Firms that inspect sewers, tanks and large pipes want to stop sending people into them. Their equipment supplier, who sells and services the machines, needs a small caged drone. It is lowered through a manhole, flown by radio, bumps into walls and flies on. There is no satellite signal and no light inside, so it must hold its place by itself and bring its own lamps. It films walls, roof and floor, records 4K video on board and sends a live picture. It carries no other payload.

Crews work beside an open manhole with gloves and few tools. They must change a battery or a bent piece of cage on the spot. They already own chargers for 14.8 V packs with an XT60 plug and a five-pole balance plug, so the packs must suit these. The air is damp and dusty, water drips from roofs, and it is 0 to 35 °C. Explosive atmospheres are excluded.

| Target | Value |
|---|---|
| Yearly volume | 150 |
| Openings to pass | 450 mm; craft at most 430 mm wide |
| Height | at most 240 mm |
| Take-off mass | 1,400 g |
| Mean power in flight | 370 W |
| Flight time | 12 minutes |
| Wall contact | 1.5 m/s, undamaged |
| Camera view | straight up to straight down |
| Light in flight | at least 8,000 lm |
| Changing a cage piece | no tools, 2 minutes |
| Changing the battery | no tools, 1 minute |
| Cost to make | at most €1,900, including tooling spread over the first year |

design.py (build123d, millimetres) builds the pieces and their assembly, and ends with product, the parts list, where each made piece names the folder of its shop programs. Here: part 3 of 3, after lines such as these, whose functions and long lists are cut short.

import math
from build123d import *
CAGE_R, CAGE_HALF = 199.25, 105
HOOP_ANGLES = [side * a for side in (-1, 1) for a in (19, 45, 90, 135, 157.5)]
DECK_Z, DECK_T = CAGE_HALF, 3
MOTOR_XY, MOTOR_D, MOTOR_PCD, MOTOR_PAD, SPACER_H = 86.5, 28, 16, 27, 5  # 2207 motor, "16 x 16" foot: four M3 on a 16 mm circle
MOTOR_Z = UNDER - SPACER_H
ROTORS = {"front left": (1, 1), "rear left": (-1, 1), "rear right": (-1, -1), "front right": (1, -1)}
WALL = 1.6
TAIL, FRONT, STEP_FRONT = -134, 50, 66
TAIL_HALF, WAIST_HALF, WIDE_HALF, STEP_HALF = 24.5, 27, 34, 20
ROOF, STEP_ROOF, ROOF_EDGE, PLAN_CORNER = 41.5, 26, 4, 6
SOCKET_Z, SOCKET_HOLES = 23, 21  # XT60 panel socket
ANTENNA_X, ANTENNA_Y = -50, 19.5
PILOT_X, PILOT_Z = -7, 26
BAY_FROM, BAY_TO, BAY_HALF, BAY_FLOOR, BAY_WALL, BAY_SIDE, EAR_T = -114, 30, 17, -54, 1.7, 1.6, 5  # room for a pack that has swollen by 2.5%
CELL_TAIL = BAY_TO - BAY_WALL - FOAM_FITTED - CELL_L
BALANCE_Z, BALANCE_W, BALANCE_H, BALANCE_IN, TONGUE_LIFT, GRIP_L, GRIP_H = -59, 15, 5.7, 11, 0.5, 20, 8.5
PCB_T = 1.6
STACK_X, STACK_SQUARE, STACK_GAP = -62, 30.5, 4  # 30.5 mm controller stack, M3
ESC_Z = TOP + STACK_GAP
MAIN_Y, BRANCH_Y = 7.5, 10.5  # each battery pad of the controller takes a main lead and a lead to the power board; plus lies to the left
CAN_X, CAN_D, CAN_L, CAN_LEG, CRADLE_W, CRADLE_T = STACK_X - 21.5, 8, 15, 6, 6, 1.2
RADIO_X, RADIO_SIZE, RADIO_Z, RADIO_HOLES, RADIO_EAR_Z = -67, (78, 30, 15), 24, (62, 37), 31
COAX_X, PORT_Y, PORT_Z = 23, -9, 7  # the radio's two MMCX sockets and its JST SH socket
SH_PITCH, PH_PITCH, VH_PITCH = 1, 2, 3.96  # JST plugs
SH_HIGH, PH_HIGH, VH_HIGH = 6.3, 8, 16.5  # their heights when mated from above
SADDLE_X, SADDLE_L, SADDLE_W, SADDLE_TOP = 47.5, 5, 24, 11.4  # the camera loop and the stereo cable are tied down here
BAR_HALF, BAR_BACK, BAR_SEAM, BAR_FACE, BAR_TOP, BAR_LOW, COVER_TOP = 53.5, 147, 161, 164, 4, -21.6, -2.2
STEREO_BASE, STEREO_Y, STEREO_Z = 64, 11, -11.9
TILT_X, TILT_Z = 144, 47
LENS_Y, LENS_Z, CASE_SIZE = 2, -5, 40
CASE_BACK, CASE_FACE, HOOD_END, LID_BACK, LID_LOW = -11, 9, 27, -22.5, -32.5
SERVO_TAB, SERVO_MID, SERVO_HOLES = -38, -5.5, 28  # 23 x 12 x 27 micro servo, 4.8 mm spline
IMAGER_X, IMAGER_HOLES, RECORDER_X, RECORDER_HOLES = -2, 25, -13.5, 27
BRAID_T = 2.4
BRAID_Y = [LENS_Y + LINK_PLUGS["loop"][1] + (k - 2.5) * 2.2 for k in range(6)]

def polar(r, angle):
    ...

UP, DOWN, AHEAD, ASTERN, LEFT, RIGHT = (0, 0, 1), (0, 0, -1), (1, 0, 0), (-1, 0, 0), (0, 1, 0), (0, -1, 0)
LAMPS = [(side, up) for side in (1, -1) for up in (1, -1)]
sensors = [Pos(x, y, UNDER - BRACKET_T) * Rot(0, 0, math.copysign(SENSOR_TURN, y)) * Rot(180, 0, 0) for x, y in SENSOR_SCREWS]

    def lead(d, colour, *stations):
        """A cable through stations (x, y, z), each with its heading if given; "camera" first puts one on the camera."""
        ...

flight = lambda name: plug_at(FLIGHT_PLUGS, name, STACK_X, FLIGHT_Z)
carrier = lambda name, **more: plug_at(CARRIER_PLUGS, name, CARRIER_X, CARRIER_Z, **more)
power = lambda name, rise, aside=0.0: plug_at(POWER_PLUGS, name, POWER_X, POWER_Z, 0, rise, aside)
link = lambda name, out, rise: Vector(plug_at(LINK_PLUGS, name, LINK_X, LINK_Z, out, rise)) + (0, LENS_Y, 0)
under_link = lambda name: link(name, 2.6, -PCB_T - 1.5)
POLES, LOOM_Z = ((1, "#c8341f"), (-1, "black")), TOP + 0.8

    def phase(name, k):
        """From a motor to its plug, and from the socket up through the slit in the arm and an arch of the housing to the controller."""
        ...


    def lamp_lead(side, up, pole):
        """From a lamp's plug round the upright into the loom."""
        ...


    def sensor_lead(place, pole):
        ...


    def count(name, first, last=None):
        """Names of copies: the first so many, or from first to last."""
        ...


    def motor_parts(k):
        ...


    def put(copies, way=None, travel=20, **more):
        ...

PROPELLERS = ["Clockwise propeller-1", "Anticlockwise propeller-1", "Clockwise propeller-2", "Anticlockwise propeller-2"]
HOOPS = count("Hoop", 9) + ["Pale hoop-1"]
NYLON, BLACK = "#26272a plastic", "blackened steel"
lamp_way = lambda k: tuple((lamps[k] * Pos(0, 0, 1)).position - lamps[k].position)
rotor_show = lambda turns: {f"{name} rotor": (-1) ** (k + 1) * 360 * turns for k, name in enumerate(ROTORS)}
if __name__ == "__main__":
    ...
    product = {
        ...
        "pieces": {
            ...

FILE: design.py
            # screws into metal threads without a lock nut go in with thread locker
            **{name: {"bought": what, "finish": BLACK} for what, names in {
                "ISO7380 M3x12": ["Motor screw"], "ISO7380 M3x22": ["Stack screw"], "ISO7380 M2.5x5": ["Socket screw"], "ISO7380 M2.5x6": ["Standoff screw"],
                "ISO7380 M2.5x8": ["Stereo screw", "Bar screw", "Foot screw", "Panel screw"], "ISO7380 M2.5x10": ["Bracket screw"], "ISO7380 M2.5x12": ["Housing screw"], "ISO7380 M2.5x14": ["Sink screw", "Power board screw"],
                "ISO7045 M2x6": ["Radio screw"], "ISO7045 M2x8": ["Lid screw", "Spline screw"], "ISO7045 M1.6x3": ["Lamp screw"],
                "TAPPING 1.7x5": ["Cover screw"], "TAPPING 1.7x6": ["Horn screw"], "TAPPING 2.2x6.5": ["Imager screw", "Recorder screw", "Servo screw"]}.items() for name in names},
            **{name: {"bought": "INSERT M2.5x4"} for name in ("Housing insert", "Panel insert", "Bar insert", "Foot insert")},
            **{name: {"bought": "INSERT M2x4"} for name in ("Radio insert", "Case insert")},
        },
        "bodies": {
            "frame": ["Deck-1"],
            **{f"{name} rotor": [*motor_parts(k)[1], PROPELLERS[k - 1], f"Propeller nut-{k}"] for k, name in enumerate(ROTORS, 1)},
            "camera": ["Camera case-1", "Camera lid-1", "Pivot pin-1", "Lens seal-1", "Imager-1", "Camera lens-1", "Recorder-1", "Recorder sink-1", "Thermal pad-2", "Link board-1", "Servo case-1", *count("Case insert", 4),
                       *count("Imager screw", 4), *count("Recorder screw", 4), *count("Lid screw", 4), *count("Servo screw", 2)],
        },

        "joins": [
            # the cords are not knotted: stretched by two thirds, they lie behind the hooks' barbs and pull each hoop in with 19 N, more than the craft weighs
            *[[hoop, cord, "tie"] for hoop in HOOPS for cord in count("Cord ring", 2)],
            *[[f"Arm tie-{k}", piece, "tie"] for k in range(1, 5) for piece in ("Deck-1", f"Motor socket-{k}")],
            *[[tie, piece, "tie"] for tie in count("Beam tie", 2) + ["Nose tie-1"] for piece in ("Deck-1", "Cable duct-1")],
            *[["Loop tie-1", piece, "tie"] for piece in ("Deck-1", "Cable saddle-1")],
            *[[insert, "Housing-1", "press"] for insert in count("Housing insert", 6) + count("Radio insert", 4)],
            *[[insert, "Socket panel-1", "press"] for insert in count("Panel insert", 2)],
            *[[insert, "Stereo case-1", "press"] for insert in count("Bar insert", 4)],
            *[[insert, "Camera case-1", "press"] for insert in count("Case insert", 4)],
            *[[f"Foot insert-{k}", "Left upright-1" if k < 3 else "Right upright-1", "press"] for k in range(1, 5)],
            *[[grommet, "Flight board-1", "snap"] for grommet in count("Damping grommet", 4)],
            *[[f"Antenna grommet-{k}", "Housing-1", "snap"] for k in (1, 2)],
            *[[f"Antenna-{k}", f"Antenna grommet-{k}", "snap"] for k in (1, 2)],
            *[[f"Emitter-{4 * k - j}", f"Lamp board-{k}", "solder"] for k in range(1, 5) for j in range(4)],
            *[[f"Lamp plug-{k}", f"Lamp board-{k}", "solder"] for k in range(1, 5)],
            ["Pivot bush-1", "Left upright-1", "press"], ["Pivot pin-1", "Camera case-1", "press"], ["Pilot light-1", "Housing-1", "glue"],
            ["Bulk capacitor-1", "Motor controller-1", "solder"], ["Bulk capacitor-1", "Capacitor cradle-1", "glue"], ["Camera lens-1", "Imager-1", "glue"],
            ["Thermal pad-1", "Heat sink-1", "glue"], ["Thermal pad-2", "Recorder sink-1", "glue"], ["Power pad-1", "Deck-1", "glue"],
            ["Battery pad-1", "Battery bay-1", "glue"], ["Battery clip-1", "Battery bay-1", "snap"],
            ["Balance plug-1", "Battery bay-1", "snap"],
            # the plugs are held by their sprung pins and pulled by hand
            ["Power plug-1", "Power socket-1", "press"], *[[f"Motor plug-{k}", f"Motor socket-{k}", "press"] for k in range(1, 5)],
        ],
        "joints": [
            *[{"name": f"{name} rotor", "type": "hinge", "on": "frame", "moves": f"{name} rotor", "at": [i * MOTOR_XY, k * MOTOR_XY, DECK_Z + MOTOR_Z - 10], "axis": [0, 0, 1]} for name, (i, k) in ROTORS.items()],
            {"name": "camera tilt", "type": "hinge", "on": "frame", "moves": "camera", "at": [TILT_X, 0, DECK_Z + TILT_Z], "axis": [0, -1, 0], "range": [-90, 90]},
        ],
        # rotors: 4.9 mN m an ampere, 25 A lasting and 40 A peak; the speed is without load; hover takes 0.04 N m at 18,000 rpm, full thrust (7 N each) 0.08
        "drives": [
            *[{"joint": f"{name} rotor", "by": [f"Motor stator-{k}", f"Motor magnets-{k}"], "rated": 0.12, "peak": 0.19, "speed": 1950 * 14.8 * 6} for k, name in enumerate(ROTORS, 1)],
            {"joint": "camera tilt", "by": ["Servo case-1", "Servo output-1"], "rated": 0.1, "peak": 0.2, "speed": 400},
        ],
        "tools": [{"on": "Camera lens-1", "at": [TILT_X + HOOD_END, LENS_Y, DECK_Z + TILT_Z + LENS_Z], "payload_kg": 0}],
        "balances": True,
        # Rails
        #   14.8 V, 27 A mean: battery, XT60, 12 AWG leads, motor controller. The controller holds the sum to the plug's 60 A, which is 7 N a rotor, and cuts a stalled motor;
        #     a rotor takes its peak only for the hundredths of a second of a speed change. The pack's 100 A fuse opens only on a short, since an open one would drop the craft. Pulling the XT60 cuts all drives.
        #   The pack has no board of its own: the flight board measures its volts and amperes, and it is charged outside through its balance plug.
        #   14.8 V, 0.1 A: by the controller's ribbon to the flight board, which has a 5 V converter of its own and shares it with nothing.
        #   14.8 V, 6 A: from the controller's pads by a JST VH plug to the power board's 10 A fuse; from there through a 2.5 A fuse to the carrier.
        #   4 x 1.4 A constant current (power board): lamps, dimmed left and right by the flight board, and dark until it sends pulses.
        #   5 V, 1.5 A of 3 (carrier): computer, stereo module, pilot light.   12 V, 0.35 A of 2 (carrier): radio.
        #   5 V, 1.6 A of 2 with the servo stalled (carrier): by the loop, recorder, imager and servo; a short there stops this converter alone.
        #   Landing on low volts or loss of radio, and dimming by the thermistors, are the firmware's work, which is no part of this design.
        # Heat
        #   A lamp sheds 8 W through foil and bracket into the deck and runs about 50 K over the air in flight; it is dimmed when its foot passes 70 C: in still air to about a third.
        #   The power board's 3 W go through its pad into the deck. The rear rotors draw air through louvres, fins and outlets. The recorder's sink looks out of the camera's lid.
        # Drives and sensors
        #   rotors: one channel of the motor controller each, three 20 AWG phases by an MR30 plug; no brake, speed from back-EMF; commands by the ribbon from the flight board.
        #   tilt servo: pulse from the flight board by way of carrier, loop and link board; its potentiometer is its encoder.
        #   inertial unit and barometer: on the flight board.   lamp thermistors: by the lamp loom and the power board to the flight board.   SBUS: from the radio by the carrier to the flight board's inverter.
        #   stereo module: USB to the carrier.   imager: 5 V pair from the link board, flat cable to the recorder, video by the loop and carrier to the radio.
        "cables": [
            # both battery leads pass the deck to the right of the tail spoke, so that the plug comes out with the pack
            lead(3.8, "#c8341f", (TAIL - 11, 3.6, SOCKET_Z, ASTERN), (-160, 2, 22.5), (-177, -6.5, 5, DOWN), (-160, 1, -12, (1, 0.4, 0)), (CELL_TAIL, 9.5, -12, AHEAD)),
            lead(3.8, "black", (TAIL - 11, -3.6, SOCKET_Z, ASTERN), (-153, -4.8, 22.6, (-1, -0.2, -0.1)), (-173, -12, 3, DOWN), (-152, -10.5, -16, AHEAD), (CELL_TAIL, -9.5, -16, AHEAD)),
            *[lead(1.1, "#c8341f" if k == -2 else "black", (BAY_FROM - GRIP_L, 2.5 * k, BALANCE_Z, ASTERN), (-140.5, 2 * k - 3, -53 + 0.6 * k, UP), (-131, 0.3 * k - 9.5, -45 + 1.3 * k, AHEAD), (CELL_TAIL, -10, -45 + 1.3 * k, AHEAD)) for k in range(-2, 3)],
            *[lead(3.8, colour, (TAIL + WALL + 7.5, way * 3.6, SOCKET_Z, AHEAD), (-96, way * MAIN_Y, 20.3, AHEAD), (CAN_X, way * MAIN_Y, ESC_Z + PCB_T, DOWN)) for way, colour in POLES],
            # the power board's black lead crosses over the capacitor from the minus pad
            *[lead(1.8, colour, (CAN_X, way * BRANCH_Y, ESC_Z + PCB_T, UP), *over, (-100, 18.6 + 1.1 * way, 28.5, ASTERN), (*power("battery", VH_HIGH, way * VH_PITCH / 2), DOWN))
              for (way, colour), over in zip(POLES, ([(CAN_X - 3, 18.1, 21, (-0.3, 0.4, 1))], [(CAN_X + 1.5, -3, 20.5, LEFT), (CAN_X - 4.5, 14.5, 22, (-0.75, 0.6, 0.3))]))],
            *[cable for name in ROTORS for k in (-1, 0, 1) for cable in phase(name, k)],
            *[lamp_lead(side, up, pole) for side, up in LAMPS for pole in (0, 1)],
            *[sensor_lead(place, pole) for place in sensors for pole in (0, 1)],
            lead(1, "grey", (*flight("motors"), LEFT), (STACK_X, 22, 12.2, DOWN), (STACK_X, 16, ESC_Z + PCB_T + 1.5, RIGHT)),
            lead(1, "grey", (*flight("power"), RIGHT), (-68, -22.6, 17, ASTERN), (-84, -21.3, 20.5), (-110, -21, 21, ASTERN), (*power("flight", SH_HIGH), DOWN)),
            lead(1, "grey", (*flight("computer"), AHEAD), (-40, 0.5, 19, UP), (-46, 2, 22.3, ASTERN), (-52, 6.5, 22, LEFT), (-36, 10, 22, AHEAD), (*carrier("flight", out=0, rise=SH_HIGH), DOWN)),
            *[lead(1.2, colour, (*power("carrier", PH_HIGH, -way * PH_PITCH / 2), UP), (-101, -14 + 0.7 * way, 21.5, (1, 0.4, 0)), (-82, -11.5 + 0.7 * way, 22.6, AHEAD), (-34, -7 + way, 23, AHEAD),
                   (*carrier("power", out=0, rise=PH_HIGH, aside=-way * PH_PITCH / 2), DOWN)) for way, colour in POLES],
            # the leads to the housing lie in loops, long enough to plug them while it stands beside the deck
            lead(1, "grey", (*carrier("radio", out=0, rise=SH_HIGH), UP), (-22, -24, 23, AHEAD), (14, -27, 24, AHEAD), (20, -26, 29.5, UP), (14, -25, 35, ASTERN), (-14, -24, 33, ASTERN), (-20, -14, 31, LEFT),
                 (RADIO_X + RADIO_SIZE[0] / 2 + 1.5, PORT_Y + 1.5, RADIO_Z + PORT_Z, ASTERN)),
            *[lead(0.8, colour, (PILOT_X + way * 1.25, WIDE_HALF - WALL - 5, PILOT_Z, RIGHT), (-2, 23, 29.5 - 0.6 * way, AHEAD), (21, 24 + 0.5 * way, 33, AHEAD), (27, 25 + 0.5 * way, 27, DOWN), (20, 26 + 0.5 * way, 21, ASTERN),
                   (-21, 27 + 0.5 * way, 20.5, ASTERN), (-26, 25 + 0.5 * way, 24.5, UP), (-16, 22.8 + 0.5 * way, 27, AHEAD), (*carrier("pilot", out=0, rise=SH_HIGH, aside=-way * SH_PITCH / 2), DOWN)) for way, colour in POLES],
            *[lead(1.1, "black", (ANTENNA_X, side * ANTENNA_Y, ROOF - WALL - 3, DOWN), (-56, side * 20, 32, ASTERN), (-71, side * 21.5, 32, ASTERN), (-75.5, side * 22, 27.5, DOWN), (-71, side * 22.5, 23, AHEAD),
                   (-50, side * 23, 26.5, AHEAD), (RADIO_X + COAX_X, side * (RADIO_SIZE[1] / 2 + 2), RADIO_Z + 3, (0, -side, 0))) for side in (1, -1)],
            lead(2.6, "black", (BAR_BACK + 5, -32, STEREO_Z, ASTERN), (141, -31.5, STEREO_Z, ASTERN), (124, -12, -7.5), (108, 0, -4, (-1, 0, 0.3)), (92, 0, 4.6, ASTERN), (78, -1, 5), (66, -7, 8), (52, -10, SADDLE_TOP + 1.3, ASTERN), (*carrier("stereo"), ASTERN)),
            # the braided loop, one flat sleeve drawn as six strands: 170 mm from the saddle to the cowl, of which looking straight down takes 155
            # its eight wires lie side by side without a twist, so pole 1 of the carrier's socket meets pole 8 of the link board's
            *[lead(BRAID_T, "#1a1a1c", (carrier("camera")[0], y, SADDLE_TOP + BRAID_T / 2, AHEAD), (SADDLE_X + SADDLE_L / 2, y, SADDLE_TOP + BRAID_T / 2, AHEAD), (63.7, y, 6.5, AHEAD), (71.5, y, 14.3, UP), (71, y, 68, UP), (101, y, 95, AHEAD),
                   ("camera", -17.5, y, 31.5, (0.45, 0, -0.89)), ("camera", -11.5, y, 20.2, (0.68, 0, -0.73)), ("camera", link("loop", 2.5, 2.2).X, y, link("loop", 2.5, 2.2).Z, AHEAD)) for y in BRAID_Y],
            # the leads of servo, recorder and imager stay inside the head and are plugged under the link board
            *[lead(0.9, colour, ("camera", -4.6, SERVO_TAB + 18.5, 2 + k, LEFT), ("camera", -5, -16, 2 + k, (-0.25, 1, 0)), ("camera", -7.8, -10.6 - 0.3 * k, 3.2 + 0.9 * k, (-0.1, 0.8, 0.6)),
                   ("camera", -7.8, under_link("servo").Y - k * SH_PITCH, 8.5, UP), ("camera", *under_link("servo") - (0, k * SH_PITCH, 0), AHEAD))
              for k, colour in ((-1, "#b8601c"), (0, "#7a1c1c"), (1, "#3a2418"))],
            *[lead(0.7, colour, ("camera", *under_link("recorder") + (0, k * SH_PITCH, 0), ASTERN), ("camera", -7.4, under_link("recorder").Y + k, 8.9, DOWN), ("camera", -6.9, under_link("recorder").Y + k, -14.5, DOWN),
                   ("camera", RECORDER_X + PCB_T + 2.5, under_link("recorder").Y + k, LENS_Z - 12, ASTERN))
              for k, colour in enumerate(("#c8341f", "yellow", "black", "white", "green"), -2)],
            *[lead(0.7, colour, ("camera", *under_link("imager") - (0, way * SH_PITCH / 2, 0), ASTERN), ("camera", -7.4, under_link("imager").Y - way / 2, 8.9, DOWN), ("camera", -8.3, 6.5 - way / 2, 0, DOWN),
                   ("camera", IMAGER_X - PCB_T - 2, 6.5 - way / 2, -2.7, AHEAD)) for way, colour in POLES],
            # the imager's flat cable lies folded, so that it is plugged with the lid swung open
            lead(0.4, "#c98a2e", ("camera", IMAGER_X - PCB_T - 2, -3, LENS_Z, ASTERN), ("camera", -8.2, -5.6, LENS_Z, RIGHT), ("camera", -8.2, -12.5, -9, DOWN), ("camera", -7.2, -7.5, LENS_Z - 12, LEFT),
                 ("camera", RECORDER_X + PCB_T + 2.5, -4, LENS_Z - 12, ASTERN)),
        ],
        "order": [
            put("Deck-1"),
            put(count("Motor spacer", 4), DOWN),
            *[put(sum(motor_parts(k), []), DOWN) for k in range(1, 5)],
            put(count("Motor screw", 16), UP),
            # the lamp loom is laid on the deck now, before the boards
            put(count("Tall standoff", 4) + ["Power pad-1"], UP),
            put(count("Standoff screw", 4) + count("Stack screw", 4) + count("Power board screw", 4), DOWN, 25),
            put(count("Stack spacer", 4) + count("Power spacer", 4), UP, 25),
            put("Power board-1", UP), put("Capacitor cradle-1", UP), put(count("Power board nut", 4), UP),
            {"group": "inlet", "steps": [put("Socket panel-1"), put(count("Panel insert", 2), DOWN), put("Power socket-1", AHEAD, 12), put(count("Socket screw", 2), ASTERN)]},
            put("@inlet", UP), put(count("Panel screw", 2), DOWN),
            # the controller's leads, with their sockets and plugs, are soldered on the bench
            {"group": "controller", "steps": [put("Motor controller-1"), put("Bulk capacitor-1", UP)]},
            put("@controller", UP, 25),
            put(count("Stack nut", 4), UP),
            {"group": "flight", "steps": [put("Flight board-1"), put(count("Damping grommet", 4), UP, 8)]},
            put("@flight", UP), put(count("Stack nut", 5, 8), UP),
            put("Carrier board-1", UP), put(count("Module spacer", 4), UP), put("Computer-1", UP), put(count("Sink spacer", 4), UP),
            {"group": "sink", "steps": [put("Heat sink-1"), put("Thermal pad-1", DOWN)]},
            put("@sink", UP), put(count("Sink screw", 4), UP, 30),
            {"group": "stereo bar", "steps": [put("Stereo case-1"), put(count("Bar insert", 4), UP), put(["Stereo module-1", *count("Stereo lens", 2)], AHEAD), put(count("Stereo screw", 2), ASTERN),
                                               put("Stereo cover-1", AHEAD), put(count("Cover screw", 4), AHEAD)]},
            put("@stereo bar", DOWN, 30), put(count("Bar screw", 4), UP),
            *[step for k, (i, side) in enumerate(ROTORS.values(), 1) for step in (
                {"group": f"phases {k}", "steps": [put(f"Motor socket-{k}"), put(f"Motor plug-{k}", (i, side, 0), 8)]}, put(f"@phases {k}", DOWN))],
            put(["Cable duct-1", "Cable saddle-1"], UP), put(count("Beam tie", 2) + ["Nose tie-1", "Loop tie-1"] + count("Arm tie", 4), in_place="tied"),
            {"group": "left", "steps": [put("Left upright-1"), put(count("Foot insert", 2), DOWN), put("Pivot bush-1", RIGHT)]},
            {"group": "right", "steps": [put("Right upright-1"), put(count("Foot insert", 3, 4), DOWN)]},
            {"group": "cooler", "steps": [put("Recorder sink-1"), put("Thermal pad-2", AHEAD)]},
            {"group": "lid", "steps": [put("Camera lid-1"), put("@cooler", AHEAD), put("Recorder-1", AHEAD), put(count("Recorder screw", 4), AHEAD)]},
            {"group": "camera", "steps": [put("Camera case-1"), put(count("Case insert", 4), ASTERN), put("Pivot pin-1", LEFT), put("Lens seal-1", ASTERN, 25), put(["Imager-1", "Camera lens-1"], ASTERN, 45),
                                           put(count("Imager screw", 4), ASTERN), put(["Servo case-1", "Servo output-1"], RIGHT, 25), put(count("Servo screw", 2), RIGHT),
                                           put("Link board-1", ASTERN), put("@lid", ASTERN), put(count("Lid screw", 4), ASTERN)]},
            {"group": "gimbal", "steps": [put("@camera"), put("@left", LEFT, 12), put("@right", RIGHT, 12), put("Servo horn-1", RIGHT), put(["Spline screw-1", *count("Horn screw", 3)], RIGHT)]},
            put("@gimbal", UP, 30), put(count("Foot screw", 4), DOWN),
            *[step for k in range(1, 5) for step in (
                {"group": f"lamp board {k}", "steps": [put(f"Lamp board-{k}"), put([*count("Emitter", 4 * k - 3, 4 * k), f"Lamp plug-{k}"], lamp_way(k - 1))]},
                {"group": f"lamp {k}", "steps": [put(f"Lamp bracket-{k}"), put(f"Lamp foil-{k}", lamp_way(k - 1)), put(f"@lamp board {k}", lamp_way(k - 1)), put(count("Lamp screw", 2 * k - 1, 2 * k), lamp_way(k - 1))]},
                put(f"@lamp {k}", (0, 0, LAMPS[k - 1][1])))],
            put(count("Bracket screw", 4), UP), put(count("Lamp sensor", 2), DOWN), put(count("Bracket nut", 4), DOWN),
            *[{"group": f"whip {k}", "steps": [put(f"Antenna-{k}"), put(f"Antenna grommet-{k}", DOWN, 8)]} for k in (1, 2)],
            {"group": "housing", "steps": [put("Housing-1"), put(count("Housing insert", 6) + count("Radio insert", 4), DOWN, 45), put("Pilot light-1", RIGHT, 12),
                                            put("@whip 1", UP, 10), put("@whip 2", UP, 10),
                                            put("Radio-1", DOWN, 45), put(count("Radio screw", 4), DOWN, 45)]},
            {"group": "bay", "steps": [put("Battery bay-1"), put("Battery pad-1", ASTERN)]},
            put("@housing", UP, 50), put("@bay", DOWN), put(count("Housing screw", 6), DOWN),
            put(PROPELLERS, DOWN), put(count("Propeller nut", 4), DOWN),
            *[put(name, (*polar(1, a), 0), 40) for name, a in zip(HOOPS, HOOP_ANGLES)],
            put(count("Cord ring", 2), in_place="tied"),  # endless rings, stretched into the hooks by hand
            put("Battery-1", ASTERN, 150), put("Battery clip-1", DOWN, 55), put(["Power plug-1", "Balance plug-1"], ASTERN, 12),
        ],
        "show": [
            {"move": rotor_show(2), "seconds": 1},
            {"light": True, "move": {**rotor_show(6), "camera tilt": 90}, "seconds": 1.5, "steady": True},
            {"move": {**rotor_show(12), "camera tilt": -90}, "seconds": 2.2, "steady": True},
            {"move": {**rotor_show(16), "camera tilt": 0}, "seconds": 1.5, "steady": True},
        ],
        "spec": {"size": [None, 2 * CAGE_R, 2 * CAGE_HALF], "grams": 1400, "volts": 14.8, "watts": 370, "run_hours": 0.2},
    }
